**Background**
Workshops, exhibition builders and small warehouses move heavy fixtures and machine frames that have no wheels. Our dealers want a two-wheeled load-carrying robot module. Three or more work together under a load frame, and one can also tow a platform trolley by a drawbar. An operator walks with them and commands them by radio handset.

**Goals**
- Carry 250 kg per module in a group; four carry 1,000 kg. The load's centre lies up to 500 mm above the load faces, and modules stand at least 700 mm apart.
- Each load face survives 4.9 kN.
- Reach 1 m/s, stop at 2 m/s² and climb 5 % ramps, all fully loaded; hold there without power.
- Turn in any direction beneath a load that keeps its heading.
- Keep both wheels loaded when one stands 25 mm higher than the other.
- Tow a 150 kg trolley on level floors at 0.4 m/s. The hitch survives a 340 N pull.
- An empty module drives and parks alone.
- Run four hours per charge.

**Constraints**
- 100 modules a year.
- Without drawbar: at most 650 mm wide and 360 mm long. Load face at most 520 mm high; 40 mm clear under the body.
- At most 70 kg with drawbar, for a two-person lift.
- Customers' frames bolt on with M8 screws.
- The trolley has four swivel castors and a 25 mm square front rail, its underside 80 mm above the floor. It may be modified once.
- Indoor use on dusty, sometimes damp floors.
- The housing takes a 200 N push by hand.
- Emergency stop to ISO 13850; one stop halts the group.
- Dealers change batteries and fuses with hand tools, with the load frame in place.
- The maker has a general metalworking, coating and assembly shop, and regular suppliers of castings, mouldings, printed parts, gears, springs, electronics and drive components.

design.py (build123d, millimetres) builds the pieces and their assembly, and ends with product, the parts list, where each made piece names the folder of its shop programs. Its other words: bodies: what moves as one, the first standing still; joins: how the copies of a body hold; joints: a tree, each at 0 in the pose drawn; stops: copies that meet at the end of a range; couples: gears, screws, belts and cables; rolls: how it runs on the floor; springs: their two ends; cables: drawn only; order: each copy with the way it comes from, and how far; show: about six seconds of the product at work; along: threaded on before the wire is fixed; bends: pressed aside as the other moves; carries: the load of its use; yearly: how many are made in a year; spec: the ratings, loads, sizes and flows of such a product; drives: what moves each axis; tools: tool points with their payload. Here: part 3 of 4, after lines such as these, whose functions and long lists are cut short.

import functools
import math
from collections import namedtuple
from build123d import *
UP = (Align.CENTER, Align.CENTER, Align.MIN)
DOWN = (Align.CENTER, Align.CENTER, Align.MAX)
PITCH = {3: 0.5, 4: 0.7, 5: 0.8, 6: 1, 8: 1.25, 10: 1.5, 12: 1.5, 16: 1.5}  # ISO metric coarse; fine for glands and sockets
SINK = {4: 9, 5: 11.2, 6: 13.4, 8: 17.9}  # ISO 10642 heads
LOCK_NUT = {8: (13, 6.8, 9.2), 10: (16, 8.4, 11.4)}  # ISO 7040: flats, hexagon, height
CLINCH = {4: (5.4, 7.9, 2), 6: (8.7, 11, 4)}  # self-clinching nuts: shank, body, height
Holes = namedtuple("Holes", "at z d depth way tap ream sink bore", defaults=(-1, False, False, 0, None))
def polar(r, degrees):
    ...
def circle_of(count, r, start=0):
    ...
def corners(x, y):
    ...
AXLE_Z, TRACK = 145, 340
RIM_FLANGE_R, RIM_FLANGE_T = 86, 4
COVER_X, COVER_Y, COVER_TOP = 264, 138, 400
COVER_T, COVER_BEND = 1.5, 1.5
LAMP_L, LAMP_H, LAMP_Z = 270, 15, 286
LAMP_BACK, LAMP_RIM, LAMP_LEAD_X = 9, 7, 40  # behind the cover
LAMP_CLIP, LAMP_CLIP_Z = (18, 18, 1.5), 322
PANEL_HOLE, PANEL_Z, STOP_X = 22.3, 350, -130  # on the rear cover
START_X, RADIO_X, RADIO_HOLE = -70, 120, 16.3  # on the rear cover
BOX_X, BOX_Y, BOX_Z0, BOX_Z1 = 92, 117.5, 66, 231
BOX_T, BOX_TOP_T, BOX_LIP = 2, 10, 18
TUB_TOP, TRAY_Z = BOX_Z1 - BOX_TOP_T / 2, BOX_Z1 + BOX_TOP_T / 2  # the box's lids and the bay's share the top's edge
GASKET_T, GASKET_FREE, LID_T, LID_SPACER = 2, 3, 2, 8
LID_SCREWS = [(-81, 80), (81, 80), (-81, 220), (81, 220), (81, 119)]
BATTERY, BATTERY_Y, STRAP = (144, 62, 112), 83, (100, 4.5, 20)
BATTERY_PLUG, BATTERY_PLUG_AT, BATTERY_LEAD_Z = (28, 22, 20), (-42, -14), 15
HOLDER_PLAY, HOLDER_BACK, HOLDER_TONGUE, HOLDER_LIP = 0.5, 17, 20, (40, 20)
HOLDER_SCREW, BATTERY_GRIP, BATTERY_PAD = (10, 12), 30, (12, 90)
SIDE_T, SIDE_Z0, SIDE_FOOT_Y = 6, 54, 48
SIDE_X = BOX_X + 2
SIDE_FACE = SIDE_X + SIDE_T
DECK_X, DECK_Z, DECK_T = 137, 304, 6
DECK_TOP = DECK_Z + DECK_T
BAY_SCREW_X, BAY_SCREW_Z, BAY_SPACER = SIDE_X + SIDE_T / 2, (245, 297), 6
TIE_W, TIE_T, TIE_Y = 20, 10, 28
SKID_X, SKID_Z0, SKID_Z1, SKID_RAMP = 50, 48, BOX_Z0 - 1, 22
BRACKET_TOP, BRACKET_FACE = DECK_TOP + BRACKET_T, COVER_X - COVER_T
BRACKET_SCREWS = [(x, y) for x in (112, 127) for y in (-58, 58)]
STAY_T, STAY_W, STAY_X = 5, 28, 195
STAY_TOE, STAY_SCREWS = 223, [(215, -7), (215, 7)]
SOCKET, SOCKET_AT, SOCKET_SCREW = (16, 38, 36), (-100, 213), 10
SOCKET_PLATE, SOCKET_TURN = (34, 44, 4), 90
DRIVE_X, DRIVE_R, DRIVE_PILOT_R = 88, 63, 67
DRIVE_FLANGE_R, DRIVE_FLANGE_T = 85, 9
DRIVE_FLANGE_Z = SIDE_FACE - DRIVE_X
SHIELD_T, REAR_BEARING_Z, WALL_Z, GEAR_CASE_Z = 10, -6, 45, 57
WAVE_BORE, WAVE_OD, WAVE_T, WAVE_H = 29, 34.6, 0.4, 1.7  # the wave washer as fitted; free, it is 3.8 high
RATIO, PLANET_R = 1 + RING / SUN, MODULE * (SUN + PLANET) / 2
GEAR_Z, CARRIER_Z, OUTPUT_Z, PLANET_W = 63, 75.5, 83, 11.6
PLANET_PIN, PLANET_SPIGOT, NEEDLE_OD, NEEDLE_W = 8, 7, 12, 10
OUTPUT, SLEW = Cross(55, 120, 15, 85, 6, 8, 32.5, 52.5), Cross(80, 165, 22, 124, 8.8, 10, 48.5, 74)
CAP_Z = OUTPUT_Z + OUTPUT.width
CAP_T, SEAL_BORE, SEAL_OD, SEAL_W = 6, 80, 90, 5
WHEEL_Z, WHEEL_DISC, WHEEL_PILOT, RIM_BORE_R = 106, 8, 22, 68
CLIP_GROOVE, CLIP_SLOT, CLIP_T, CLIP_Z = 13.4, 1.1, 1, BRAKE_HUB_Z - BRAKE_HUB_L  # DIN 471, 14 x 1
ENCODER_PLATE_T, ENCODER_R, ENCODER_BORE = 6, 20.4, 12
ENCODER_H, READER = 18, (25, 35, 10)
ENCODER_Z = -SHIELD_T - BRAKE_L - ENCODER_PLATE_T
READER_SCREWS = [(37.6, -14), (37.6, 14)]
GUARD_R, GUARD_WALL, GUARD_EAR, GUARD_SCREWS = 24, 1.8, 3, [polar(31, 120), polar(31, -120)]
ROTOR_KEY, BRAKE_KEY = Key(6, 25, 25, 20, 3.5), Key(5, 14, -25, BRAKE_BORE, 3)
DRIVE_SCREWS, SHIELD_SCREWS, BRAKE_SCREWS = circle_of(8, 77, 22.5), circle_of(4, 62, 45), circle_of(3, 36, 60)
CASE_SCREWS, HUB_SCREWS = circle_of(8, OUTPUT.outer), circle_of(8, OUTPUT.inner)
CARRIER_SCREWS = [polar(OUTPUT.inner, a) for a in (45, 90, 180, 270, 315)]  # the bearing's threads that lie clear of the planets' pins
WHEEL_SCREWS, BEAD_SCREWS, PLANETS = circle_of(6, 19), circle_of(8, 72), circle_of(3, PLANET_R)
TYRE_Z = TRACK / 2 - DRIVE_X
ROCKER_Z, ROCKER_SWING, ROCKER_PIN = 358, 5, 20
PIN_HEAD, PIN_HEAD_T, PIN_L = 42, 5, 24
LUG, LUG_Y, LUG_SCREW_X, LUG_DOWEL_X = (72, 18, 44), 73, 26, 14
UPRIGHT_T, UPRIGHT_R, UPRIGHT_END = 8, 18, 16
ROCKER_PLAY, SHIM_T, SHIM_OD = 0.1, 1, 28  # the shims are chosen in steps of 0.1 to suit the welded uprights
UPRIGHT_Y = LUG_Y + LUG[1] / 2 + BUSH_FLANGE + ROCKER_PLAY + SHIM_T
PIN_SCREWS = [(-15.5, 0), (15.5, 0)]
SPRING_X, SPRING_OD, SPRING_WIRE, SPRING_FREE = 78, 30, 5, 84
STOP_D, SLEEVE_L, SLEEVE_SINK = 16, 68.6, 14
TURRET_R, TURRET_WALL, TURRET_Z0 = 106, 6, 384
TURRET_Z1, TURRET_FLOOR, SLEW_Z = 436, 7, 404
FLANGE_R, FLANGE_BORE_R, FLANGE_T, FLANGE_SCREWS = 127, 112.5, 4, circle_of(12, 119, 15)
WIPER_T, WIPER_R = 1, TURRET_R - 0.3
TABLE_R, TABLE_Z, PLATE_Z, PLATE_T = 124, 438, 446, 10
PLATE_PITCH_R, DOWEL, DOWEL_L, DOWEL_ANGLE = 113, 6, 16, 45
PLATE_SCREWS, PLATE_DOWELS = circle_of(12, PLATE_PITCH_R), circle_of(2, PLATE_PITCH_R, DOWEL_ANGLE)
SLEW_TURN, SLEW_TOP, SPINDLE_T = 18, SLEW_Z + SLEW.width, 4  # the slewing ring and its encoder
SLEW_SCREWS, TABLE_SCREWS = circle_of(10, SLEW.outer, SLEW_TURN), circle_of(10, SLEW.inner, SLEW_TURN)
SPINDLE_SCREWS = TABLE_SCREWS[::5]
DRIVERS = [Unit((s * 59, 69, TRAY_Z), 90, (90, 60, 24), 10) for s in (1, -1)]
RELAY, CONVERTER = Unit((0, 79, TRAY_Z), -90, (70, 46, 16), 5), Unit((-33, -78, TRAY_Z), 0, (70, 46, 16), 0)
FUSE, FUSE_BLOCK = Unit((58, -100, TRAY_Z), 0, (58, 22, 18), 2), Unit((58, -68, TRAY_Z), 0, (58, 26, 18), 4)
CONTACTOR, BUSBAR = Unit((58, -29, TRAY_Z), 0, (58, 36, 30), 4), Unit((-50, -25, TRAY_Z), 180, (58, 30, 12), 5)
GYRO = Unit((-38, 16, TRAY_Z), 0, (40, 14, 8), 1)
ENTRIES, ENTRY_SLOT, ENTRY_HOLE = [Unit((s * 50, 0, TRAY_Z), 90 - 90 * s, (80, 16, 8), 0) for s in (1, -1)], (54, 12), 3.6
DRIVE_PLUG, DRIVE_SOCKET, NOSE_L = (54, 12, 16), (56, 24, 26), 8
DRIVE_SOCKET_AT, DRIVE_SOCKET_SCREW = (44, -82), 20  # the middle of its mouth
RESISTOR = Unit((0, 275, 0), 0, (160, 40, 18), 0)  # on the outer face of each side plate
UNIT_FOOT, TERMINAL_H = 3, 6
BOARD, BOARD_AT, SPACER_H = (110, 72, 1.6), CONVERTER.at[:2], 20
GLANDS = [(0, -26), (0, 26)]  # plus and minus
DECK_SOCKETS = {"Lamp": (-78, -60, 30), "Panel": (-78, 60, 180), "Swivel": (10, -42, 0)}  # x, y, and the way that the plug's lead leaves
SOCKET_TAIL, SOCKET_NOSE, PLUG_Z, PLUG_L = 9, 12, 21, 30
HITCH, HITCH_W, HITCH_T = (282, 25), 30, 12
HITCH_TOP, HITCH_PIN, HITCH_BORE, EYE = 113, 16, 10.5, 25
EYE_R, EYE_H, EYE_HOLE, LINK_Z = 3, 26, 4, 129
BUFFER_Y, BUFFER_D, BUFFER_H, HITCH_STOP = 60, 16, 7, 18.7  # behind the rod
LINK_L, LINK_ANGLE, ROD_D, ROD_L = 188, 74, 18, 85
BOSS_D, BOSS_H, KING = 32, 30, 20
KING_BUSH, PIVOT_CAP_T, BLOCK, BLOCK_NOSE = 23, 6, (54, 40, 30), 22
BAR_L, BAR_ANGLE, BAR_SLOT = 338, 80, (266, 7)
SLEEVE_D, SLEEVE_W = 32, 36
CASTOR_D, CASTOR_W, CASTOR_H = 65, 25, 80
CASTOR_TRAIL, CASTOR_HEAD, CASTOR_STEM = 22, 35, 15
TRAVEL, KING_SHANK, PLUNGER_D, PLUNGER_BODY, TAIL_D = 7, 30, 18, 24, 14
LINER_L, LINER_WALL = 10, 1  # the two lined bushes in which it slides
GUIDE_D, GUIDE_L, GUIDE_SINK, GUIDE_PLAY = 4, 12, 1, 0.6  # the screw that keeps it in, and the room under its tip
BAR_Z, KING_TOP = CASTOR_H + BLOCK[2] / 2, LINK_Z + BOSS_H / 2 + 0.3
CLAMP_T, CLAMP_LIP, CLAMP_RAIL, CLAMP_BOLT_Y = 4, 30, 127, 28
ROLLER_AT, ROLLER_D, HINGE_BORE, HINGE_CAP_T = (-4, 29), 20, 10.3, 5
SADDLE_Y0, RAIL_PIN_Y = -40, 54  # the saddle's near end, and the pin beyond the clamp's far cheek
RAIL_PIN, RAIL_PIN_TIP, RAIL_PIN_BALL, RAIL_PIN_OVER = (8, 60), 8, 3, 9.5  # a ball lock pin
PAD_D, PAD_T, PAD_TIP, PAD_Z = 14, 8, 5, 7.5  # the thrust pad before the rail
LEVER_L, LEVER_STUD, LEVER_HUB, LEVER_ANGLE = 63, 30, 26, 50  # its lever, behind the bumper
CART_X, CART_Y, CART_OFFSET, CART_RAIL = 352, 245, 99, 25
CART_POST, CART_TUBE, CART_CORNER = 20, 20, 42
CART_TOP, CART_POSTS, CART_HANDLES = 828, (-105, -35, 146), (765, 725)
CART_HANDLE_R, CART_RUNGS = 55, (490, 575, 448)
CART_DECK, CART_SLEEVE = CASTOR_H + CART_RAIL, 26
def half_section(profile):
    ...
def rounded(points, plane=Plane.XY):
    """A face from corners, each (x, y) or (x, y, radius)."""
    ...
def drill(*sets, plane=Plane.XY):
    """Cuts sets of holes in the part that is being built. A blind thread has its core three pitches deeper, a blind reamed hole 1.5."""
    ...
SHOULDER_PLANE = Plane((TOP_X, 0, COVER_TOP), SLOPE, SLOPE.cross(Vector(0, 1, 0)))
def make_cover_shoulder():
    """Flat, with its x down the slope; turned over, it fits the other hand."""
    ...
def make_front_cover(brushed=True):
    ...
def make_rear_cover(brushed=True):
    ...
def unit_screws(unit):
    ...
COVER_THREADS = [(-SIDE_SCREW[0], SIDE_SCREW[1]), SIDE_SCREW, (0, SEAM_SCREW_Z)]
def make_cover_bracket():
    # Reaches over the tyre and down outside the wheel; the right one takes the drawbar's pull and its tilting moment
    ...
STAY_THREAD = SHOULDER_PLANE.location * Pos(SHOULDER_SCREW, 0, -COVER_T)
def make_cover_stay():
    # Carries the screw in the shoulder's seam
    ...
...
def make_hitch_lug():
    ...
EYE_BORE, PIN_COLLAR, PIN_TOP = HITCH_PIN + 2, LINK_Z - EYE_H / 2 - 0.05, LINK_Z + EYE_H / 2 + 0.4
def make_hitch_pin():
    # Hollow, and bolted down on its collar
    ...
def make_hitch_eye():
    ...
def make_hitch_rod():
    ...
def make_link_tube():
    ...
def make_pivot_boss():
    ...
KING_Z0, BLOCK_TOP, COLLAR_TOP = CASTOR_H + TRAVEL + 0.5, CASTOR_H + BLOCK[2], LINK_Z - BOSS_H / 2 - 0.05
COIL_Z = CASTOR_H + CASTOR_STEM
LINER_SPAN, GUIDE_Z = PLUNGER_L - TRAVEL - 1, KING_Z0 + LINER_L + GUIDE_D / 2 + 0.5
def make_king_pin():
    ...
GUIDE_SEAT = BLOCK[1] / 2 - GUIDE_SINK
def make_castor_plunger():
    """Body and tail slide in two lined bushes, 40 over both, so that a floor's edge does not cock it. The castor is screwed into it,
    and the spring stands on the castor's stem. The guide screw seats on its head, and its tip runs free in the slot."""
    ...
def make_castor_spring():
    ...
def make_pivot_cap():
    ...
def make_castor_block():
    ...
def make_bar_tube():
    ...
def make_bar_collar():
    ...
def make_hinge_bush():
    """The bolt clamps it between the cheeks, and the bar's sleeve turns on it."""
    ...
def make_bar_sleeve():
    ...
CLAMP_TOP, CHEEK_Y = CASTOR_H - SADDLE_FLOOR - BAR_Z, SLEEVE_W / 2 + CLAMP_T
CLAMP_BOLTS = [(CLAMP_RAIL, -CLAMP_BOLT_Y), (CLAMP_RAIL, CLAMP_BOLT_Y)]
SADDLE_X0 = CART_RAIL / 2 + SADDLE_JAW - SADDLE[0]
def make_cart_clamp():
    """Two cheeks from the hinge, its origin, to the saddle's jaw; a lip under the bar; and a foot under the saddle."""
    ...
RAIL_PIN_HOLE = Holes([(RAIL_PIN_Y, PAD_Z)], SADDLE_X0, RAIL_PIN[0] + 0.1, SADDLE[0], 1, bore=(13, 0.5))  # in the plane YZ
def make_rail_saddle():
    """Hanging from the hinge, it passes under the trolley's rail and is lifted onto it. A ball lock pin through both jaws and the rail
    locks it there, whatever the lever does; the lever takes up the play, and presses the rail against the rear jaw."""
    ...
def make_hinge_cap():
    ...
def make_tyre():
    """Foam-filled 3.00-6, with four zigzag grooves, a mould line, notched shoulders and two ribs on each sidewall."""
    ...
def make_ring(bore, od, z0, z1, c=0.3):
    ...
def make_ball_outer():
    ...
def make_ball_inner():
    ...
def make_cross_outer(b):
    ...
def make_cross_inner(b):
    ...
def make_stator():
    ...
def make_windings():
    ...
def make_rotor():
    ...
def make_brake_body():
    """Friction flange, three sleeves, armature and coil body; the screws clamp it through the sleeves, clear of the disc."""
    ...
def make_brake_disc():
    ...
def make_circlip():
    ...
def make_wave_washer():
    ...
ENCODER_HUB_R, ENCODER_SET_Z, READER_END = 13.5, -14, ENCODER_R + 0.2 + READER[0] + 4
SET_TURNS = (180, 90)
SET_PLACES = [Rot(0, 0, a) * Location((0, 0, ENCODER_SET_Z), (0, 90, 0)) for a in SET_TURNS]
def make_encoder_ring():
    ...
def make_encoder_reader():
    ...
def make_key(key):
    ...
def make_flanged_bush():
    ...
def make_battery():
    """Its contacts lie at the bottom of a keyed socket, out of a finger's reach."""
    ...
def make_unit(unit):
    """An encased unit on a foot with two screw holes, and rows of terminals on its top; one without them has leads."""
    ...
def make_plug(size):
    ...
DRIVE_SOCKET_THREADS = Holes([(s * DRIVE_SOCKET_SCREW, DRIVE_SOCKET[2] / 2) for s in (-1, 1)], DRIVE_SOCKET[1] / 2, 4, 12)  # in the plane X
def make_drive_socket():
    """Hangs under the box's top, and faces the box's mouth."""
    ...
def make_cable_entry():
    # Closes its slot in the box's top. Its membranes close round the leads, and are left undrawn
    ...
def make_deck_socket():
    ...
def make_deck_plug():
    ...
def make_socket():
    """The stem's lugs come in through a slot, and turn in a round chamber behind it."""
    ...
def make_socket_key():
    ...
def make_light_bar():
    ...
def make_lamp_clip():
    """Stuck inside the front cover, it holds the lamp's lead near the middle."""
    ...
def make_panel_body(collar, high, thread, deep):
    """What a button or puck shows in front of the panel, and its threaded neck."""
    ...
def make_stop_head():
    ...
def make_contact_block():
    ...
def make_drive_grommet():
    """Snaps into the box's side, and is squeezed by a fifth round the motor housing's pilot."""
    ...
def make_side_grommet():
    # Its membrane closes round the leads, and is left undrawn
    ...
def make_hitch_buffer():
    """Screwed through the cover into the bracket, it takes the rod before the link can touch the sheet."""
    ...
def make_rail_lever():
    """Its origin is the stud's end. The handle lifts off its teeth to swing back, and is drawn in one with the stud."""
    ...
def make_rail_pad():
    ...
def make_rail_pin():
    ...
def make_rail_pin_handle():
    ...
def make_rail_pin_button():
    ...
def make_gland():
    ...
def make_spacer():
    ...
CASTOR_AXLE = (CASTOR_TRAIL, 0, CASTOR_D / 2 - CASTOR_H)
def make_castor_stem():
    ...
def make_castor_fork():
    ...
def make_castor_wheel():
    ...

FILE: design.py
def make_trolley_frame():
    front, middle, rear = CART_POSTS
    bars = [((-CART_X, y, CASTOR_H + CART_RAIL / 2), (CART_X, y, CASTOR_H + CART_RAIL / 2), CART_RAIL) for y in (-CART_Y, CART_Y)]
    bars += [((-CART_X, y, z), (CART_X, y, z), CART_POST - 2) for y, z in ((middle, CART_TOP - 12), (rear, CART_RUNGS[2]))]
    bars += [((-CART_X, CART_Y - 25, CART_DECK - 1), (-CART_X, CART_Y - 25, CART_TOP), CART_POST),
             ((-CART_X, middle + 30, CART_DECK - 1), (-CART_X, middle + 30, CART_TOP), CART_POST)]
    bars += [((-CART_X, y - CART_SLEEVE / 2, z), (-CART_X, y + CART_SLEEVE / 2, z), CART_SLEEVE)  # the sleeves of the left frame's rails
             for y, z in ((middle, CART_RUNGS[1]), (CART_Y - 25, CART_RUNGS[1]), (middle, CART_TOP - 12), (CART_Y - 25, CART_TOP - 12))]
    with BuildPart() as frame:
        for x, last, rear_top in ((CART_X, rear, CART_TOP), (-CART_X, CART_Y - 25, CART_HANDLES[1] + 25)):
            bars += [((x, -CART_Y, CASTOR_H + CART_RAIL / 2), (x, CART_Y, CASTOR_H + CART_RAIL / 2), CART_RAIL)]
            bars += [((x, y, CART_DECK - 1), (x, y, top), CART_POST) for y, top in ((front, CART_TOP), (middle, CART_TOP), (rear, rear_top))]
            bars += [((x, a, z), (x, b, z), CART_POST - 1)
                     for a, b, z in ((front, last, CART_TOP - 12), (-CART_Y, front, CART_RUNGS[0]), (middle, last, CART_RUNGS[1]))]
            for y, post, z in ((-CART_Y, front, CART_HANDLES[0]), (CART_Y, rear, CART_HANDLES[1])):
                with BuildLine():
                    FilletPolyline((x, y, CART_DECK), (x, y, z), (x, post, z), radius=CART_HANDLE_R)
                with BuildSketch(Plane((x, y, CART_DECK))):
                    Circle(CART_TUBE / 2 - 0.2)
                sweep()
        for a, b, size in bars:
            with BuildSketch(Plane(a, z_dir=Vector(b) - Vector(a), x_dir=(0, 0, 1) if a[2] == b[2] else (1, 0, 0))):
                RectangleRounded(size, size, 2)
            extrude(amount=math.dist(a, b))
        with BuildSketch(Plane.XY.offset(CASTOR_H)):
            with Locations(*corners(CART_X, CART_Y)):
                RectangleRounded(CART_CORNER, CART_CORNER, 4)
        extrude(amount=CART_RAIL + 4)
        with Locations(*[(x, y, CART_DECK + 4) for x, y in corners(CART_X, CART_Y)]):  # the handles' feet
            Cone(CART_TUBE / 2 + 6, CART_TUBE / 2 + 1, 4, align=UP)
        drill(Holes(corners(CART_X, CART_Y), CASTOR_H, 10, CASTOR_STEM + 3, 1))
        # The front rail is drilled once for the saddle's pin
        drill(Holes([(CART_OFFSET - RAIL_PIN_Y, CASTOR_H + PAD_Z)], CART_Y + CART_RAIL / 2, RAIL_PIN[0] + 0.5, CART_RAIL), plane=Plane.XZ)
    return frame.part


def make_trolley_deck():
    with BuildPart() as deck:
        with Locations((0, 0, CART_DECK - 8)):
            Box(2 * CART_X - CART_RAIL, 2 * CART_Y - CART_RAIL, 2, align=UP)
        with Locations(*[(x, y, CASTOR_H) for x, y in corners(CART_X, CART_Y)]):
            Box(CART_CORNER, CART_CORNER, CART_RAIL, align=UP, mode=Mode.SUBTRACT)
    return deck.part


def make_trolley_ramp(side):
    """A sheet that leans on the posts at one end of the deck."""
    x, foot, top = side * (CART_X - CART_POST / 2 - 4), CART_DECK - 6, CART_DECK + 108
    with BuildPart() as ramp:
        extrude(rounded([(x, top), (x - side * 2, top), (x - side * 52, foot), (x - side * 50, foot)], Plane.XZ.offset(CART_Y - 30)),
                2 * CART_Y - 120, dir=(0, 1, 0))
        extrude(rounded([(x, top - 1), (x - side * 50.5, foot), (x, foot)], Plane.XZ.offset(CART_Y - 30)), 2, dir=(0, 1, 0))
        extrude(rounded([(100, top), (CART_Y - 90, foot), (CART_Y, foot), (CART_Y, top)], Plane.YZ), CART_X, both=True, mode=Mode.SUBTRACT)
    return ramp.part


# ---------------------------------------------------------------- fasteners
KEY_FLATS = {"ISO4762": {3: 2.5, 4: 3, 5: 4, 6: 5, 8: 6, 10: 8}, "ISO7380": {3: 2, 4: 2.5, 5: 3, 6: 4, 8: 5, 10: 6},
             "ISO10642": {4: 2.5, 5: 3, 6: 4, 8: 5}, "ISO4026": {4: 2, 8: 4}}
CAP_HEAD, BUTTON_HEAD = {3: 5.5, 4: 7, 5: 8.5, 6: 10, 8: 13, 10: 16}, {3: 5.7, 4: 7.6, 5: 9.5, 6: 10.5, 8: 14, 10: 17.5}
# Screws without a lock nut go in with medium threadlocker, which also seals the threads that open into a drive, the box or the bay
SCREWS = {"Drive screw": ("ISO4762", 6, 16), "Shield screw": ("ISO4762", 4, 18), "Brake screw": ("ISO4762", 4, 55),
          "Reader screw": ("ISO4762", 3, 12), "Ring set screw": ("ISO4026", 4, 6), "Case screw": ("ISO10642", 5, 55),
          "Hub screw": ("ISO10642", 5, 14), "Carrier screw": ("ISO10642", 5, 14), "Wheel screw": ("ISO4762", 8, 20),
          "Bead screw": ("ISO7380", 4, 12), "Box screw": ("ISO7380", 6, 20), "Lid screw": ("ISO7380", 4, 10),
          "Battery screw": ("ISO7380", 4, 8), "Unit screw": ("ISO7380", 4, 8), "Board screw": ("ISO7380", 3, 6),
          "Socket screw": ("ISO4762", 4, 20), "Bracket screw": ("ISO4762", 6, 12), "Stay screw": ("ISO7380", 4, 10),
          "Cover screw": ("ISO7380", 5, 8), "Flange screw": ("ISO7380", 4, 10), "Stop bolt": ("ISO4762", 6, 60),
          "Pin screw": ("ISO4762", 4, 12), "Lug screw": ("ISO4762", 8, 55), "Slew screw": ("ISO4762", 5, 25),
          "Spindle screw": ("ISO4762", 5, 12), "Table screw": ("ISO4762", 5, 25), "Plate screw": ("ISO10642", 6, 20),
          "Hitch bolt": ("ISO7380", 10, 60), "Cap screw": ("ISO10642", 8, 14), "Guard screw": ("ISO4762", 3, 8),
          "Clamp screw": ("ISO7380", 8, 12), "Bay screw": ("ISO7380", 3, 10), "Hinge bolt": ("ISO7380", 10, 70),
          "Roller bolt": ("ISO4762", 8, 55), "Drive socket screw": ("ISO10642", 4, 20), "King set screw": ("ISO4026", 8, 8),
          "Guide screw": ("ISO4762", GUIDE_D, GUIDE_L)}


def hex_socket(flats, z):
    with BuildSketch(Plane.XY.offset(z)) as socket:
        RegularPolygon(flats / 2, 6, major_radius=False)
    return socket.sketch


@functools.cache
def make_screw(standard, d, length):
    top = {"ISO4762": d, "ISO7380": 0.55 * d}.get(standard, 0)
    with BuildPart() as screw:
        Cylinder(d / 2, length, align=DOWN)
        chamfer(screw.edges().group_by(Axis.Z)[0], 0.1 * d)
        if standard == "ISO4762":
            revolve(half_section([(0, 0), (CAP_HEAD[d] / 2, 0), (CAP_HEAD[d] / 2, top, 0.08 * d), (0, top)]), Axis.Z)
        if standard == "ISO10642":
            Cone(d / 2, SINK[d] / 2, (SINK[d] - d) / 2, align=DOWN)
        if standard == "ISO7380":
            with BuildSketch(Plane.XZ):
                with BuildLine():
                    Polyline((0.42 * d, top), (0, top), (0, 0), (BUTTON_HEAD[d] / 2, 0), (BUTTON_HEAD[d] / 2, 0.08 * d))
                    RadiusArc((0.42 * d, top), (BUTTON_HEAD[d] / 2, 0.08 * d), d)
                make_face()
            revolve(axis=Axis.Z)
        extrude(hex_socket(KEY_FLATS[standard][d], top), -0.4 * d, mode=Mode.SUBTRACT)
    return screw.part


def make_nut(d, flats, high):
    with BuildPart() as nut:
        extrude(hex_socket(flats, 0), high)
        Cylinder(d / 2, high, align=UP, mode=Mode.SUBTRACT)
    return nut.part


def make_lock_nut(d):
    flats, body, high = LOCK_NUT[d]
    with BuildPart() as nut:
        extrude(hex_socket(flats, 0), body)
        with Locations((0, 0, body)):
            Cone(0.47 * flats, 0.4 * flats, high - body, align=UP)
        Cylinder(d / 2, high, align=UP, mode=Mode.SUBTRACT)
    return nut.part

def make_clinch_nut(d):
    shank, body, high = CLINCH[d]
    with BuildPart() as nut:
        revolve(half_section([(d / 2, -0.9), (shank / 2, -0.9), (shank / 2, 0), (body / 2, 0), (body / 2, high), (d / 2, high)]), Axis.Z)
    return nut.part


def make_dowel():
    with BuildPart() as dowel:
        revolve(half_section([(0, 0), (DOWEL / 2 + 0.005, 0, 0.5), (DOWEL / 2 + 0.005, DOWEL_L, 0.5), (0, DOWEL_L)]), Axis.Z)
    return dowel.part


# ---------------------------------------------------------------- places
FLIP, HALVES = Rot(180, 0, 0), [Location(), Rot(0, 0, 180)]
DRIVES = [h * Plane((DRIVE_X, 0, AXLE_Z), (0, 0, 1), (1, 0, 0)).location for h in HALVES]
ENCODERS = [d * Pos(0, 0, ENCODER_Z) for d in DRIVES] + [Pos(0, 0, TURRET_Z0)]
SIDES = [Plane.YZ.offset(x).location for x in (SIDE_X, -SIDE_FACE)]
SOCKETS = [Plane((s * (SIDE_FACE + SOCKET_PLATE[2]), *SOCKET_AT), (0, 1, 0), (s, 0, 0)).location for s in (1, -1)]
BATTERIES = [h * Pos(0, -BATTERY_Y, BOX_Z0 + BOX_T) for h in HALVES]
BATTERY_FRONTS = [b * Plane.XZ.offset(BATTERY[1] / 2).location for b in BATTERIES]
BATTERY_PORTS = [b * Pos(*BATTERY_PLUG_AT, BATTERY[2]) * FLIP for b in BATTERIES]
DRIVE_PORTS = [h * Plane((*DRIVE_SOCKET_AT, TUB_TOP - DRIVE_SOCKET[1] / 2), (1, 0, 0), (0, 1, 0)).location for h in HALVES]
INSIDE_FRONT = Plane.XZ.offset(COVER_Y - COVER_T).location
OUTSIDES = [Plane((s * SIDE_FACE, 0, 0), (0, s, 0), (s, 0, 0)).location for s in (1, -1)]
SHOULDERS = [h * SHOULDER_PLANE.location * p for h in HALVES for p in (Location(), Pos(0, 0, -COVER_T) * FLIP)]
DECK_PLACES = {name: Location((x, y, DECK_TOP), turn) for name, (x, y, turn) in DECK_SOCKETS.items()}
FACES = [h * Plane.XZ.offset(BOX_Y).location for h in HALVES]
PIVOTS = [h * Plane((0, UPRIGHT_Y, ROCKER_Z), (1, 0, 0), (0, 1, 0)).location for h in HALVES]
STOP, START, RADIO = (Plane((x, COVER_Y, PANEL_Z), (1, 0, 0), (0, 1, 0)).location for x in (STOP_X, START_X, RADIO_X))
LINK = Location((*HITCH, LINK_Z), LINK_ANGLE)
JOINT = (LINK * Pos(LINK_L, 0, -LINK_Z)).position
KNEE = Location(JOINT, BAR_ANGLE)
BAR = KNEE * Pos(0, 0, BAR_Z)
CLAMP = BAR * Pos(BAR_L, 0, 0)
CROSS, RAIL = CLAMP * Rot(90, 0, 0), CLAMP * Pos(CLAMP_RAIL, 0, CASTOR_H - BAR_Z)
LEVER = RAIL * Plane((PAD_TIP - PAD_T - CART_RAIL / 2, 0, PAD_Z), (0, *polar(1, LEVER_ANGLE)), (-1, 0, 0)).location
LOCK = RAIL * Plane((SADDLE_X0 + RAIL_PIN_HOLE.bore[1], RAIL_PIN_Y, PAD_Z), (0, 0, 1), (-1, 0, 0)).location
CART = CLAMP * Pos(CLAMP_RAIL + CART_Y, CART_OFFSET, -BAR_Z) * Rot(0, 0, -90)
CASTORS = [Location((p.X, p.Y, CASTOR_H), 90) for p in [JOINT] + [(CART * Pos(x, y, 0)).position for x, y in corners(CART_X, CART_Y)]]
BOARD_Z = TRAY_Z + SPACER_H


def at(frames, points, z, way=1):
    """A place at each point of each frame, upside down if way is -1."""
    return [f * Pos(x, y, z) * Rot(90 - 90 * way, 0, 0) for f in frames for x, y in points]


def put(places, part):
    return [place * part for place in places]


def screws(name, places):
    return put(places, make_screw(*SCREWS[name]))


def place_of(unit):
    return Location(unit.at, unit.turn)


if __name__ == "__main__":
    HERE, ORIGIN = [Location()], [(0, 0)]
    assembly = Compound(children=[
        Pos(0, 0, DECK_Z) * make_deck(),  # Deck-1
        *put(SIDES, make_side_plate()),  # Side plate
        *put([h * Plane((0, -UPRIGHT_Y, ROCKER_Z), (1, 0, 0), (0, -1, 0)).location for h in HALVES[::-1]], make_upright()),  # Upright
        *put([Pos(0, y, BOX_Z0 - TIE_T / 2) for y in (-TIE_Y, TIE_Y)], make_tie()),  # Tie
        *put([Plane.YZ.offset(x - SIDE_T / 2).location for x in (-SKID_X, SKID_X)], make_skid()),  # Skid
        make_box_tub(),  # Box tub-1
        *put(BATTERIES, make_battery_holder()),  # Battery holder
        *put(at(BATTERY_FRONTS, HOLDER_SCREWS, -BOX_T, -1), make_clinch_nut(4)),  # Holder nut
        *put(at(BATTERY_FRONTS, [(s * (HOLDER_X - HOLDER_BACK + BATTERY_PAD[0] / 2 + 1), HOLDER_Z / 2) for s in (-1, 1)], -BATTERY[1] - GASKET_T),
             make_battery_pad()),  # Battery pad
        Pos(0, 0, TUB_TOP) * make_box_top(),  # Box top-1
        *put(at(OUTSIDES, [(0, BOX_Z1)], BOX_X - SIDE_FACE), make_side_seal()),  # Side seal
        *put(at(FACES, LID_SCREWS, -BOX_T, -1), make_clinch_nut(4)),  # Lid nut
        *put(at(HERE, BOX_SCREWS, BOX_Z0 + BOX_T), make_clinch_nut(6)),  # Box nut
        *screws("Box screw", at(HERE, BOX_SCREWS, BOX_Z0 - TIE_T, -1)),  # Box screw
        *put(at(DRIVES, ORIGIN, BOX_X - BOX_T - DRIVE_X), make_drive_grommet()),  # Drive grommet
        *put(FACES, make_lid_gasket()),  # Lid gasket
        *put(at(FACES, LID_SCREWS, 0), make_ring(4.3, LID_SPACER, 0, GASKET_T, 0.1)),  # Lid spacer
        *put(at(FACES, ORIGIN, GASKET_T), make_box_lid()),  # Box lid
        *screws("Lid screw", at(FACES, LID_SCREWS, GASKET_T + LID_T)),  # Lid screw
        *put(BATTERIES, make_battery()),  # Battery
        *put(BATTERY_PORTS, make_plug(BATTERY_PLUG)),  # Battery plug
        *put(BATTERY_FRONTS, make_battery_clamp()),  # Battery clamp
        *screws("Battery screw", at(BATTERY_FRONTS, HOLDER_SCREWS, BOX_T)),  # Battery screw
        *put(FACES, make_bay_gasket()),  # Bay gasket
        *put(at(FACES, BAY_SCREWS, 0), make_ring(3.2, BAY_SPACER, 0, GASKET_T, 0.1)),  # Bay spacer
        *put(at(FACES, ORIGIN, GASKET_T), make_bay_lid()),  # Bay lid
        *screws("Bay screw", at(FACES, BAY_SCREWS, GASKET_T + LID_T)),  # Bay screw
        *put(at(OUTSIDES, GROMMETS, -SIDE_T), make_side_grommet()),  # Side grommet
        *put(at(HERE, GLANDS, TRAY_Z), make_gland()),  # Cable gland
        *put(map(place_of, DRIVERS), make_unit(DRIVERS[0])),  # Motor driver
        *put([side * place_of(RESISTOR) for side in OUTSIDES], make_unit(RESISTOR)),  # Braking resistor
        place_of(FUSE) * make_unit(FUSE),  # Fuse-1
        place_of(FUSE_BLOCK) * make_unit(FUSE_BLOCK),  # Fuse block-1
        place_of(BUSBAR) * make_unit(BUSBAR),  # Busbar-1
        place_of(CONTACTOR) * make_unit(CONTACTOR),  # Contactor-1
        place_of(GYRO) * make_unit(GYRO),  # Inertial sensor-1
        place_of(RELAY) * make_unit(RELAY),  # Safety relay-1
        place_of(CONVERTER) * make_unit(CONVERTER),  # Converter-1
        *put(map(place_of, ENTRIES), make_cable_entry()),  # Cable entry
        *put(DRIVE_PORTS, make_drive_socket()),  # Drive socket
        *screws("Drive socket screw", at(HERE, TRAY_SINKS.at, TRAY_Z)),  # Drive socket screw
        *put(DRIVE_PORTS, make_plug(DRIVE_PLUG)),  # Drive plug
        *screws("Unit screw", at(HERE, TRAY_THREADS[0].at, TRAY_Z + UNIT_FOOT) + at(OUTSIDES, unit_screws(RESISTOR), UNIT_FOOT)),  # Unit screw
        DECK_PLACES["Lamp"] * make_deck_socket(),  # Lamp socket-1
        DECK_PLACES["Lamp"] * make_deck_plug(),  # Lamp plug-1
        DECK_PLACES["Panel"] * make_deck_socket(),  # Panel socket-1
        DECK_PLACES["Panel"] * make_deck_plug(),  # Panel plug-1
        DECK_PLACES["Swivel"] * make_deck_socket(),  # Swivel socket-1
        DECK_PLACES["Swivel"] * make_deck_plug(),  # Swivel plug-1
        *put(at(HERE, SPACERS, TRAY_Z), make_spacer()),  # Board spacer
        Pos(*BOARD_AT, BOARD_Z) * make_controller_board(),  # Controller board-1
        *screws("Board screw", at(HERE, SPACERS, BOARD_Z + BOARD[2])),  # Board screw
        *put(at(SOCKETS, ORIGIN, -SOCKET_PLATE[2]), make_socket_plate()),  # Socket plate
        SOCKETS[0] * make_socket(),  # Isolator-1
        SOCKETS[0] * make_socket_key(),  # Isolator key-1
        SOCKETS[1] * make_socket(),  # Charge socket-1
        SOCKETS[1] * make_socket_key(),  # Charge cap-1
        *screws("Socket screw", at(SOCKETS, [(-SOCKET_SCREW, 0), (SOCKET_SCREW, 0)], SOCKET[0] - 5)),  # Socket screw
        *put(DRIVES, make_motor_housing()),  # Motor housing
        *screws("Drive screw", at(DRIVES, DRIVE_SCREWS, DRIVE_FLANGE_Z + DRIVE_FLANGE_T)),  # Drive screw
        *put(DRIVES, make_stator()),  # Stator
        *put(DRIVES, make_windings()),  # Stator windings
        *put(DRIVES, make_rotor()),  # Rotor
        *put(DRIVES, make_rotor_hub()),  # Rotor hub
        *put(DRIVES, make_rotor_shaft()),  # Rotor shaft
        *put(DRIVES, make_key(ROTOR_KEY)),  # Rotor key
        *put(DRIVES, make_key(BRAKE_KEY)),  # Brake key
        *put([d * Pos(0, 0, z) for d in DRIVES for z in (WALL_Z, REAR_BEARING_Z)], make_ball_outer()),  # Rotor bearing outer
        *put([d * Pos(0, 0, z) for d in DRIVES for z in (WALL_Z, REAR_BEARING_Z)], make_ball_inner()),  # Rotor bearing inner
        *put(at(DRIVES, ORIGIN, REAR_BEARING_Z - WAVE_H), make_wave_washer()),  # Wave washer
        *put(DRIVES, make_end_shield()),  # End shield
        *screws("Shield screw", at(DRIVES, SHIELD_SCREWS, -SHIELD_T, -1)),  # Shield screw
        *put(DRIVES, make_brake_body()),  # Brake
        *put(DRIVES, make_brake_disc()),  # Brake disc
        *put(at(DRIVES, ORIGIN, CLIP_Z - CLIP_T), make_circlip()),  # Brake circlip
        *put(ENCODERS[:2], make_encoder_plate()),  # Encoder plate
        *screws("Brake screw", at(DRIVES, BRAKE_SCREWS, ENCODER_Z, -1)),  # Brake screw
        *put(ENCODERS, make_encoder_ring()),  # Encoder ring
        *screws("Ring set screw", [e * place * Pos(0, 0, ENCODER_BORE / 2 + 6) for e in ENCODERS for place in SET_PLACES]),  # Ring set screw
        *put(ENCODERS, make_encoder_reader()),  # Encoder reader
        *screws("Reader screw", at(ENCODERS, READER_SCREWS, 3 - READER[2], -1)),  # Reader screw
        *put(ENCODERS[:2], make_encoder_guard()),  # Encoder guard
        *screws("Guard screw", at(ENCODERS[:2], GUARD_SCREWS, -GUARD_EAR, -1)),  # Guard screw
        *put(DRIVES, make_ring_gear()),  # Ring gear
        *put([d * Rot(0, 0, a) * Pos(PLANET_R, 0, CARRIER_Z - 0.2 - PLANET_W) for d in DRIVES for a in (0, 120, 240)],
             make_planet_gear()),  # Planet gear
        *put(at(DRIVES, PLANETS, CARRIER_Z - 1 - NEEDLE_W), make_ring(PLANET_PIN, NEEDLE_OD, 0, NEEDLE_W)),  # Needle bearing
        *put(at(DRIVES, PLANETS, CARRIER_Z, -1), make_planet_pin()),  # Planet pin
        *put(DRIVES, make_planet_carrier()),  # Planet carrier
        *screws("Carrier screw", at(DRIVES, CARRIER_SCREWS, CARRIER_Z, -1)),  # Carrier screw
        *put(at(DRIVES, ORIGIN, OUTPUT_Z), make_cross_outer(OUTPUT)),  # Wheel bearing outer
        *put(at(DRIVES, ORIGIN, OUTPUT_Z), make_cross_inner(OUTPUT)),  # Wheel bearing inner
        *put(DRIVES, make_wheel_hub()),  # Wheel hub
        *screws("Hub screw", at(DRIVES, HUB_SCREWS, WHEEL_Z)),  # Hub screw
        *put(DRIVES, make_seal_cap()),  # Seal cap
        *put(at(DRIVES, ORIGIN, CAP_Z + 0.5), make_ring(SEAL_BORE, SEAL_OD, 0, SEAL_W)),  # Shaft seal
        *screws("Case screw", at(DRIVES, CASE_SCREWS, CAP_Z + CAP_T)),  # Case screw
        *put(DRIVES, make_rim()),  # Rim
        *put(at(DRIVES, ORIGIN, TYRE_Z), make_tyre()),  # Tyre
        *put(at(DRIVES, ORIGIN, RIM_Z0 - RIM_FLANGE_T), make_bead_ring()),  # Bead ring
        *screws("Bead screw", at(DRIVES, BEAD_SCREWS, RIM_Z0 - RIM_FLANGE_T, -1)),  # Bead screw
        *screws("Wheel screw", at(DRIVES, WHEEL_SCREWS, WHEEL_Z + WHEEL_DISC)),  # Wheel screw
        *put(HALVES, make_cover_bracket()),  # Cover bracket
        *screws("Bracket screw", at(HALVES, BRACKET_SCREWS, BRACKET_TOP)),  # Bracket screw
        *put(HALVES, make_cover_stay()),  # Cover stay
        *screws("Stay screw", at(HALVES, STAY_SCREWS, BRACKET_TOP + STAY_T)),  # Stay screw
        make_front_cover(),  # Front cover-1
        HALVES[1] * make_rear_cover(),  # Rear cover-1
        *put(SHOULDERS, make_cover_shoulder()),  # Cover shoulder
        Location((COVER_X, BUFFER_Y, LINK_Z), (0, 90, 0)) * make_hitch_buffer(),  # Hitch buffer-1
        *screws("Cover screw",
                [h * p for h in HALVES for p in at([Plane.YZ.location], COVER_THREADS, COVER_X) + [STAY_THREAD * Pos(0, 0, COVER_T)]]),  # Cover screw
        INSIDE_FRONT * Pos(0, LAMP_Z) * make_light_bar(),  # Light bar-1
        INSIDE_FRONT * Pos(LAMP_LEAD_X, LAMP_CLIP_Z) * make_lamp_clip(),  # Lamp clip-1
        STOP * make_panel_body(29.5, 11, 22, 13),  # Stop button-1
        STOP * make_stop_head(),  # Stop head-1
        STOP * make_contact_block(),  # Stop contacts-1
        START * make_panel_body(28, 6, 22, 30),  # Start button-1
        *put(at([STOP, START], ORIGIN, -COVER_T - 6), make_ring(22, 29, 0, 6)),  # Button nut
        RADIO * make_panel_body(50, 16, 16, 14),  # Radio-1
        RADIO * Pos(0, 0, -COVER_T - 5) * make_nut(16, 22, 5),  # Radio nut-1
        *put(at(HERE, FLANGE_SCREWS, COVER_TOP - COVER_T, -1), make_clinch_nut(4)),  # Flange nut
        *put(at(HALVES, ORIGIN, COVER_TOP), make_turret_wiper()),  # Turret wiper
        *put(at(HALVES, ORIGIN, COVER_TOP + WIPER_T), make_turret_flange()),  # Turret flange
        *screws("Flange screw", at(HERE, FLANGE_SCREWS, COVER_TOP + WIPER_T + FLANGE_T)),  # Flange screw
        *put(at(HALVES, [(SPRING_X, 0)], DECK_TOP), make_stop_sleeve()),  # Stop sleeve
        *screws("Stop bolt", at(HALVES, [(SPRING_X, 0)], DECK_TOP + SLEEVE_L - SLEEVE_SINK)),  # Stop bolt
        *put(at(HALVES, [(SPRING_X, 0)], DECK_TOP), make_rocker_spring()),  # Rocker spring
        *put(at(PIVOTS, ORIGIN, UPRIGHT_T), make_rocker_pin()),  # Rocker pin
        *screws("Pin screw", at(PIVOTS, PIN_SCREWS, UPRIGHT_T + PIN_HEAD_T)),  # Pin screw
        *put(at(HALVES, [(0, LUG_Y)], ROCKER_Z), make_rocker_lug()),  # Rocker lug
        *put(at(PIVOTS, ORIGIN, -SHIM_T - ROCKER_PLAY), make_flanged_bush()),  # Rocker bush
        *put(at(PIVOTS, ORIGIN, -SHIM_T), make_ring(ROCKER_PIN + 0.1, SHIM_OD, 0, SHIM_T, 0.05)),  # Rocker shim
        *put(at(HERE, LUG_DOWELS, TURRET_Z0 - DOWEL_L / 2), make_dowel()),  # Lug dowel
        *screws("Lug screw", at(HERE, LUG_SCREWS, TURRET_Z0 - LUG[2], -1)),  # Lug screw
        make_turret(),  # Turret-1
        Location((0, 0, SLEW_Z), SLEW_TURN) * make_cross_outer(SLEW),  # Slewing ring outer-1
        Location((0, 0, SLEW_Z), SLEW_TURN) * make_cross_inner(SLEW),  # Slewing ring inner-1
        *screws("Slew screw", at(HERE, SLEW_SCREWS, SLEW_TOP - 5.4)),  # Slew screw
        make_encoder_spindle(),  # Encoder spindle-1
        *screws("Spindle screw", at(HERE, SPINDLE_SCREWS, SLEW_Z - SPINDLE_T, -1)),  # Spindle screw
        make_turntable(),  # Turntable-1
        *screws("Table screw", at(HERE, TABLE_SCREWS, PLATE_Z - TABLE_SINK)),  # Table screw
        *put(at(HERE, PLATE_DOWELS, TABLE_Z), make_dowel()),  # Dowel
        Pos(0, 0, PLATE_Z) * make_load_plate(),  # Load plate-1
        *screws("Plate screw", at(HERE, PLATE_SCREWS, PLATE_Z + PLATE_T)),  # Plate screw
        Pos(*HITCH, HITCH_TOP - HITCH_T) * make_hitch_lug(),  # Hitch lug-1
        Pos(*HITCH) * make_hitch_pin(),  # Hitch pin-1
        Pos(*HITCH, PIN_TOP) * make_ring(10.5, 20, 0, 2, 0.1),  # Hitch washer-1
        *screws("Hitch bolt", [Pos(*HITCH, PIN_TOP + 2)]),  # Hitch bolt
        Pos(*HITCH, HITCH_TOP - HITCH_T) * FLIP * make_lock_nut(10),  # Hitch nut-1
        LINK * make_hitch_eye(),  # Hitch eye-1
        LINK * make_ring(HITCH_PIN, EYE_BORE, -10, 10),  # Eye bush-1
        LINK * Rot(0, 90, 0) * make_hitch_rod(),  # Hitch rod-1
        LINK * make_link_tube(),  # Link tube-1
        LINK * Pos(LINK_L, 0, 0) * make_pivot_boss(),  # Pivot boss-1
        LINK * Pos(LINK_L, 0, 0) * make_ring(KING, KING_BUSH, -12.5, 12.5),  # Pivot bush-1
        KNEE * make_king_pin(),  # King pin-1
        KNEE * Pos(0, 0, KING_Z0) * make_ring(PLUNGER_D, PLUNGER_D + 2 * LINER_WALL, 0, LINER_L),  # Plunger bush-1
        KNEE * Pos(0, 0, KING_Z0 + LINER_SPAN) * make_ring(TAIL_D, TAIL_D + 2 * LINER_WALL, -LINER_L, 0),  # Tail bush-1
        KNEE * Pos(0, 0, CASTOR_H) * make_castor_plunger(),  # Castor plunger-1
        KNEE * Pos(0, 0, COIL_Z) * make_castor_spring(),  # Castor spring-1
        Pos(JOINT.X, JOINT.Y, KING_TOP) * make_pivot_cap(),  # Pivot cap-1
        *screws("Cap screw", [Pos(JOINT.X, JOINT.Y, KING_TOP + PIVOT_CAP_T)]),  # Cap screw
        BAR * make_castor_block(),  # Castor block-1
        *screws("King set screw", [BAR * Location((-BLOCK_NOSE, 0, 0), (0, -90, 0))]),  # King set screw
        *screws("Guide screw", [KNEE * Location((0, GUIDE_SEAT, GUIDE_Z), (-90, 0, 0))]),  # Guide screw
        BAR * make_bar_tube(),  # Bar tube-1
        BAR * make_bar_collar(),  # Bar collar-1
        CROSS * make_bar_sleeve(),  # Bar sleeve-1
        CROSS * make_hinge_bush(),  # Hinge bush-1
        CLAMP * make_cart_clamp(),  # Cart clamp-1
        *put([CROSS * Pos(0, 0, CHEEK_Y), CROSS * Pos(0, 0, -CHEEK_Y) * FLIP], make_hinge_cap()),  # Hinge cap
        *screws("Hinge bolt", at([CROSS], ORIGIN, CHEEK_Y + HINGE_CAP_T)),  # Hinge bolt
        CROSS * Pos(0, 0, -CHEEK_Y - HINGE_CAP_T) * FLIP * make_lock_nut(10),  # Hinge nut-1
        CROSS * Pos(*ROLLER_AT) * make_ring(8.2, ROLLER_D, -SLEEVE_W / 2, SLEEVE_W / 2, 1),  # Bumper-1
        *screws("Roller bolt", at([CROSS], [ROLLER_AT], CHEEK_Y)),  # Roller bolt
        CROSS * Pos(*ROLLER_AT, -CHEEK_Y) * FLIP * make_lock_nut(8),  # Roller nut-1
        *screws("Clamp screw", at([CLAMP], CLAMP_BOLTS, CLAMP_TOP - CLAMP_T, -1)),  # Clamp screw
        RAIL * make_rail_saddle(),  # Rail saddle-1
        LEVER * make_rail_pad(),  # Rail pad-1
        LEVER * make_rail_lever(),  # Rail lever-1
        LOCK * make_rail_pin(),  # Rail pin-1
        LOCK * make_rail_pin_handle(),  # Rail pin handle-1
        LOCK * make_rail_pin_button(),  # Rail pin button-1
        CASTORS[0] * make_castor_stem(),  # Castor stem-1
        CASTORS[0] * make_castor_fork(),  # Castor fork-1
        CASTORS[0] * Location(CASTOR_AXLE, (90, 0, 0)) * make_castor_wheel(),  # Castor wheel-1
        *put(CASTORS[1:], make_castor_stem()),  # Trolley castor stem
        *put(CASTORS[1:], make_castor_fork()),  # Trolley castor fork
        *put([c * Location(CASTOR_AXLE, (90, 0, 0)) for c in CASTORS[1:]], make_castor_wheel()),  # Trolley castor wheel

        CART * make_trolley_frame(),  # Trolley frame-1
        CART * make_trolley_deck(),  # Trolley deck-1
        CART * make_trolley_ramp(1),  # Trolley right ramp-1
        CART * make_trolley_ramp(-1),  # Trolley left ramp-1
    ])


# ---------------------------------------------------------------- the product
def copies(name, last, first=1):
    return [f"{name}-{k}" for k in range(first, last + 1)]


def nth(name, each, k):
    """The copies that belong to the k-th of several like groups."""
    return copies(name, each * k, each * (k - 1) + 1)


def threads(h, plane=Plane.XY):
    return [{"male": False, "d": h.d, "pitch": PITCH[h.d], "from": list(plane.from_local_coords((x, y, h.z))),
             "to": list(plane.from_local_coords((x, y, h.z + h.way * h.depth)))} for x, y in h.at]


def thread(d, pitch, z0, z1, male=True):
    return {"male": male, "d": d, "pitch": pitch, "from": [0, 0, z0], "to": [0, 0, z1]}


def bought(name, material, finish, grams, **more):
    return {"bought": name, "material": material, "finish": finish, "grams": grams, **more}


STEEL, ALLOY, BAR_ALU, SHEET_ALU = "mild steel S235", "alloy steel 42CrMo4", "aluminium 6061-T6", "aluminium 5052-H32"
STRONG = "structural steel S355"
COVER_PAINT, BLACK_PAINT, ZINC, BLACK_ALU = "#303133 paint", "black paint", "zinc steel", "#161617 paint"
MADE = {
    "Front cover": ("steel DC01", COVER_PAINT), "Rear cover": ("steel DC01", COVER_PAINT), "Cover bracket": (STEEL, ZINC),
    "Cover stay": (STEEL, ZINC), "Turret flange": (SHEET_ALU, BLACK_ALU),
    "Deck": (STEEL, BLACK_PAINT), "Side plate": (STEEL, BLACK_PAINT), "Upright": (STEEL, BLACK_PAINT), "Tie": (STEEL, BLACK_PAINT),
    "Box tub": (SHEET_ALU, "#a6a7a6 paint"), "Box top": (SHEET_ALU, "#a6a7a6 paint"), "Box lid": (SHEET_ALU, "#a6a7a6 paint"),
    "Lid gasket": ("foam", "black rubber"), "Skid": (STEEL, BLACK_PAINT),
    "Motor housing": (BAR_ALU, "black anodised aluminium"), "End shield": (BAR_ALU, "aluminium"), "Rotor shaft": (ALLOY, "steel"),
    "Rotor hub": (BAR_ALU, "aluminium"), "Planet gear": (ALLOY, "steel"),
    "Ring gear": (ALLOY, "blackened steel"), "Planet carrier": ("steel C45", "steel"), "Wheel hub": ("aluminium 7075-T6", "black anodised aluminium"),
    "Seal cap": (BAR_ALU, "black anodised aluminium"),
    "Encoder plate": (SHEET_ALU, "aluminium"), "Rim": (BAR_ALU, BLACK_ALU), "Bead ring": (SHEET_ALU, BLACK_ALU),
    "Turret": (BAR_ALU, BLACK_ALU), "Rocker lug": (BAR_ALU, "aluminium"), "Rocker pin": (ALLOY, "blackened steel"),
    "Stop sleeve": (STEEL, ZINC), "Rocker spring": ("spring steel", ZINC),
    "Encoder spindle": (BAR_ALU, "aluminium"), "Turntable": (BAR_ALU, BLACK_ALU), "Load plate": (BAR_ALU, "#e2e2e0 anodised aluminium"),
    "Controller board": ("FR4", "green"),
    "Hitch lug": (STRONG, ZINC), "Hitch eye": (STRONG, ZINC), "Hitch rod": (STRONG, ZINC), "Link tube": (STEEL, ZINC), "Pivot boss": (STEEL, ZINC),
    "King pin": (ALLOY, ZINC), "Pivot cap": (STEEL, ZINC),
    "Castor block": (STEEL, ZINC), "Bar tube": (STEEL, ZINC), "Bar sleeve": (STEEL, ZINC), "Cart clamp": (STEEL, ZINC), "Rail saddle": (STEEL, ZINC),
    "Hinge cap": (BAR_ALU, "black anodised aluminium"), "Bar collar": (STEEL, ZINC), "Hinge bush": ("phosphor bronze", "bronze"),
    "Hitch pin": (ALLOY, ZINC), "Planet pin": ("case-hardening steel 16MnCr5", "ground steel"),
    "Cover shoulder": ("steel DC01", COVER_PAINT), "Turret wiper": ("rubber EPDM", "black rubber"), "Encoder guard": ("PA12", "black plastic"),
    "Bay lid": (SHEET_ALU, BLACK_ALU), "Bay gasket": ("foam", "black rubber"), "Side seal": ("foam", "black rubber"),
    "Castor plunger": ("stainless steel 303", "stainless steel"), "Castor spring": ("spring steel", ZINC),
    "Battery holder": (SHEET_ALU, "#a6a7a6 paint"), "Battery clamp": (SHEET_ALU, "aluminium"), "Battery pad": ("foam", "black rubber"),
    "Socket plate": (SHEET_ALU, "aluminium"),
}
MOTOR = "frameless torque motor 115 x 25, bore 72, 48 V, 4.3 N m"
BRAKE = "spring-applied brake 4 N m, 24 V 20 W, bore 14, 87 x 42.3, flange"
# Bored to order, so that the brake passes over its seat
ENCODER = "magnetic encoder ring and reader 41, bore 12, absolute 18 bit, 5 V, SSI over RS-422"
STOP_BUTTON = "emergency stop button 22 mm, 40 mm head, twist release, 2 NC"
ROTOR_BEARING = "sealed ball bearing 6003-2RS, 17 x 35 x 10"  # its seals keep the gears' grease from the motor and the brake
WHEEL_BEARING = "bolted crossed roller bearing 55 x 120 x 15, static 29.5 kN"
SLEW_BEARING = "bolted crossed roller bearing 80 x 165 x 22, static 50.9 kN"
CASTOR = "swivel castor 65 x 25, stem M10 x 15, 60 kg"
TROLLEY = "platform trolley 750 x 530 with end frames, on four swivel castors"
LINED = "mild steel strip with sintered bronze and PTFE lining"
CASTOR_PARTS = ("stem", "fork", "wheel")
TROLLEY_PARTS = ["Trolley frame-1", "Trolley deck-1", "Trolley right ramp-1", "Trolley left ramp-1"]
ISOLATOR, CHARGE = "battery isolator 80 V 50 A with pull-out key", "charge socket 80 V 15 A with four pilot pins and cap"
LOCK_PIN = "ball lock pin 8 x 60, T handle, stainless, 28 kN double shear"
BOUGHT = {
    "Tyre": bought("foam-filled tyre 3.00-6, 290 x 80, 300 kg", "rubber", "#1b1b1b rubber", 1900),
    "Stator": bought(MOTOR, "laminated silicon steel", "steel", 549), "Stator windings": bought(MOTOR, "copper, potted", "copper", 375),
    "Rotor": bought(MOTOR, "steel ring with neodymium magnets", "nickel", 367),
    "Brake": bought(BRAKE, STEEL, ZINC, 1080), "Brake disc": bought(BRAKE, "steel hub, aluminium disc with linings", "black linings", 80),
    "Encoder reader": bought(ENCODER, "zinc die casting", "zinc", 32),
    "Encoder ring": bought(ENCODER, STEEL, "blackened steel", 115,
                           threads=[{"male": False, "d": 4, "pitch": 0.7, "from": [*polar(ENCODER_HUB_R, a), ENCODER_SET_Z],
                                     "to": [*polar(ENCODER_BORE / 2, a), ENCODER_SET_Z]} for a in SET_TURNS]),
    "Rotor bearing outer": bought(ROTOR_BEARING, "bearing steel", "ground steel", 29),
    "Rotor bearing inner": bought(ROTOR_BEARING, "bearing steel", "ground steel", 12),
    "Wave washer": bought("wave spring washer for bearing 6202, 34.6 x 29 x 0.4, 60 N", "spring steel", "bright steel", 0.9, flexible=True),
    "Brake circlip": bought("shaft circlip DIN 471 14 x 1, groove 13.4 x 1.1", "spring steel", "blackened steel", 0.65),
    "Rocker shim": bought("shim ring 20 x 28 x 1, steel, DIN 988", STEEL, "steel", 2.4),
    "Wheel bearing outer": bought(WHEEL_BEARING, "bearing steel", "ground steel", 631),
    "Wheel bearing inner": bought(WHEEL_BEARING, "bearing steel", "ground steel", 369,
                                  threads=threads(Holes(HUB_SCREWS, OUTPUT.width, 5, OUTPUT.width))),
    "Slewing ring outer": bought(SLEW_BEARING, "bearing steel", "blackened steel", 1479),
    "Slewing ring inner": bought(SLEW_BEARING, "bearing steel", "ground steel", 1121,
                                 threads=threads(Holes(circle_of(SLEW.count, SLEW.inner), SLEW.width, 5, SLEW.width))),
    # The needles turn in their cup, and are drawn as one ring with it
    "Needle bearing": bought("drawn cup needle bearing HK0810, 8 x 12 x 10", "bearing steel", "steel", 3),
    "Rotor key": bought("parallel key DIN 6885 A 6 x 6 x 25", "steel C45", "steel", 7),
    "Brake key": bought("parallel key DIN 6885 A 5 x 5 x 14", "steel C45", "steel", 3),
    # The seal and the bushes are sold oversize for an H7 or H8 bore, and drawn as fitted
    "Shaft seal": bought("radial shaft seal 80 x 90 x 5", "rubber NBR", "black rubber", 12),
    "Rocker bush": bought("flanged sintered bush 20 x 26 x 15", "sintered bronze", "bronze", 27),
    "Eye bush": bought("wrapped plain bush 16 x 18 x 20", LINED, "tin-plated steel", 8),
    "Pivot bush": bought("wrapped plain bush 20 x 23 x 25", LINED, "tin-plated steel", 19),
    "Plunger bush": bought("wrapped plain bush 18 x 20 x 10", LINED, "tin-plated steel", 4.5),
    "Tail bush": bought("wrapped plain bush 14 x 16 x 10", LINED, "tin-plated steel", 3.5),
    "Hitch nut": {"bought": "ISO7040 M10"}, "Hinge nut": {"bought": "ISO7040 M10"}, "Roller nut": {"bought": "ISO7040 M8"},
    "Hitch washer": {"bought": "ISO7089 M10"}, "Cable gland": {"bought": "GLAND M12"},
    "Dowel": {"bought": "ISO2338 6x16"}, "Lug dowel": {"bought": "ISO2338 6x16"},
    "Lid nut": {"bought": "CLINCH M4"}, "Flange nut": {"bought": "CLINCH M4"}, "Holder nut": {"bought": "CLINCH M4"},
    "Box nut": {"bought": "CLINCH M6"},
    "Bumper": bought("glass-filled polyamide spacer 20 x 36, bore 8.2", "PA6-GF30", "black plastic", 13),
    "Drive grommet": bought("rubber edge ring for a 140 mm hole, bore 132.5, 2 mm panel", "rubber EPDM", "black rubber", 12),
    "Lid spacer": bought("aluminium round spacer M4 x 2, plain, outside 8", "aluminium", "aluminium", 0.2),
    "Bay spacer": bought("aluminium round spacer M3 x 2, plain, outside 6", "aluminium", "aluminium", 0.1),
    "Side grommet": bought("membrane grommet for a 14 mm hole, 14 x 10, 6 mm panel", "rubber EPDM", "black rubber", 1.3),
    "Hitch buffer": bought("polyurethane buffer 16 x 7, 95 Shore A, stud M5 x 8", "TPU", "black plastic", 4, threads=[thread(5, 0.8, 0, -8)]),
    "Rail pin": bought(LOCK_PIN, "stainless steel 304", "stainless steel", 31.8), "Rail pin handle": bought(LOCK_PIN, "pa6", "black plastic", 8.5),
    "Rail pin button": bought(LOCK_PIN, "aluminium", "red", 0.81),
    "Rail lever": bought("adjustable clamping lever M8 x 30 with thrust point, lever 63 mm", "zinc die casting", BLACK_PAINT, 83,
                         threads=[thread(8, 1.25, PAD_TIP + 0.5, LEVER_STUD)]),
    "Rail pad": bought("snap-on thrust pad 14 x 8 for an M8 thrust point", STEEL, "blackened steel", 8),
    "Board spacer": bought("hexagon standoff M3 x 20, male and female", "brass", "brass", 4,
                           threads=[thread(3, 0.5, 0, -5), thread(3, 0.5, SPACER_H, SPACER_H - 6, False)]),
    "Battery": bought("lithium-ion battery module 25 V 14 Ah, 7S4P 18650, with fuse, protection board, thermistor, warning contact, "
                      "touch-safe socket and pull strap", "cells in an ABS case", "blue plastic", 1800),
    "Battery plug": bought("angled, keyed, touch-safe latching plug 2 x 60 A and 3 signal pins", "pa6", "black plastic", 18),
    "Motor driver": bought("servo motor driver 48 V, 20 A, 45 A peak, CAN, safe torque off, brake chopper", "aluminium",
                           "black anodised aluminium", 190),
    "Braking resistor": bought("braking resistor 6.8 ohm 100 W with thermal switch, in a sealed aluminium case", "aluminium",
                               "black anodised aluminium", 210),
    "Fuse": bought("fuse 40 A 80 V in a screw-down holder", "pa6", "black plastic", 30),
    "Fuse block": bought("fuse block 80 V with a 60 A through feed and fuses of 15 A and 5 A", "pa6", "black plastic", 40),
    "Busbar": bought("insulated busbar 100 A, five ways", "pa6", "black plastic", 45),
    "Cable entry": bought("cable entry plate with six membranes for leads of 2.5 to 3.5", "pa6", "black plastic", 15),
    "Drive socket": bought("keyed surface-mounted socket 3 x 45 A and 8 signal pins, with two brass inserts M4", "pa6", "black plastic", 40,
                           threads=threads(DRIVE_SOCKET_THREADS, Plane.XZ)),
    "Drive plug": bought("keyed latching plug 3 x 45 A and 8 signal pins", "pa6", "black plastic", 20),
    "Contactor": bought("DC contactor 80 V 50 A with precharge and mirror contact, coil 24 V 3 W", "pa6", "grey plastic", 130),
    "Inertial sensor": bought("six-axis inertial sensor module 3.3 V", "ABS", "orange plastic", 10),
    "Safety relay": bought("two-channel safety relay 24 V 6 A with monitored reset and outputs delayed by 2 s", "pa6", "yellow plastic", 70),
    "Converter": bought("DC-DC converter 48 V to 24 V, 75 W", "aluminium", "aluminium", 110),
    "Isolator": bought(ISOLATOR, "pa6", "black plastic", 45), "Isolator key": bought(ISOLATOR, "pa6", "#c0281e plastic", 5),
    "Charge socket": bought(CHARGE, "pa6", "black plastic", 35), "Charge cap": bought(CHARGE, "pa6", "#c8501e plastic", 3),
    "Light bar": bought("LED light bar 24 V 4 W, opal lens 270 x 15", "PC", "#e4e4e4 plastic", 70),
    "Lamp clip": bought("self-adhesive cable clip 18 x 18 for a lead of 3.5", "pa6", "black plastic", 1),
    "Stop button": bought(STOP_BUTTON, "pa6", "yellow plastic", 14, threads=[thread(22, 1.5, -0.5, -13)]),
    "Stop head": bought(STOP_BUTTON, "pa6", "red plastic", 14), "Stop contacts": bought(STOP_BUTTON, "pa6", "grey plastic", 28),
    "Start button": bought("panel push button 22 mm, 1 NO, 24 V", "stainless steel", "stainless steel", 30, threads=[thread(22, 1.5, -0.5, -14)]),
    "Button nut": bought("panel nut M22 x 1.5", "pa6", "grey plastic", 3, threads=[thread(22, 1.5, 0, 6, False)]),
    "Radio": bought("safety radio 2.4 GHz, 24 V, CAN, two stop channels, in a panel puck with its aerial", "ABS", "black plastic", 40,
                    threads=[thread(16, 1.5, -0.5, -14)]),
    "Radio nut": bought("panel nut M16 x 1.5", "pa6", "grey plastic", 2, threads=[thread(16, 1.5, 0, 5, False)]),
    "Castor stem": bought(CASTOR, STEEL, ZINC, 55, threads=[thread(10, 1.5, 0, CASTOR_STEM)]), "Castor fork": bought(CASTOR, STEEL, ZINC, 150),
    "Castor wheel": bought(CASTOR, "PP with a rubber tread", "#2a2a2a plastic", 70),
    "Trolley frame": bought(TROLLEY, STEEL, ZINC, 10500, prop=True), "Trolley deck": bought(TROLLEY, "aluminium", "#77787a paint", 1700, prop=True),
    "Trolley right ramp": bought(TROLLEY, "aluminium", "#8b8c8d paint", 240, prop=True),
    "Trolley left ramp": bought(TROLLEY, "aluminium", "#8b8c8d paint", 240, prop=True),
}
for lead, pins in (("Lamp", 4), ("Swivel", 8), ("Panel", 12)):  # no plug fits another's socket
    BOUGHT[f"{lead} socket"] = bought(f"sealed M12 panel socket, {pins} pins, tail M16 x 1.5", "brass", "nickel", 18,
                                      threads=[thread(16, 1.5, 0, -SOCKET_TAIL), thread(12, 1, 4, SOCKET_NOSE)])
    BOUGHT[f"{lead} plug"] = bought(f"angled M12 plug, {pins} pins, with coupling nut", "pa6", "black plastic", 10,
                                    threads=[thread(12, 1, 4, SOCKET_NOSE, False)])
BOUGHT |= {f"Trolley castor {part}": bought(TROLLEY, *[BOUGHT[f"Castor {part}"][word] for word in ("material", "finish", "grams")],
                                            prop=part != "wheel") for part in CASTOR_PARTS}
SCREW_FINISH = {"Flange screw": "blackened steel", "Wheel screw": "blackened steel", "King set screw": "blackened steel",
                "Cover screw": "stainless steel", "Plate screw": "stainless steel", "Lid screw": "stainless steel"}
X, Y, Z = Vector(1, 0, 0), Vector(0, 1, 0), Vector(0, 0, 1)
OUTWARD = {1: X, 2: -X}


def step(names, way=None, travel=None):
    return {"put": [names] if isinstance(names, str) else names, **({"from": list(way), "travel": travel} if way is not None else {})}


def group(name, steps, way, travel):
    return [{"group": name, "steps": steps}, step("@" + name, way, travel)]
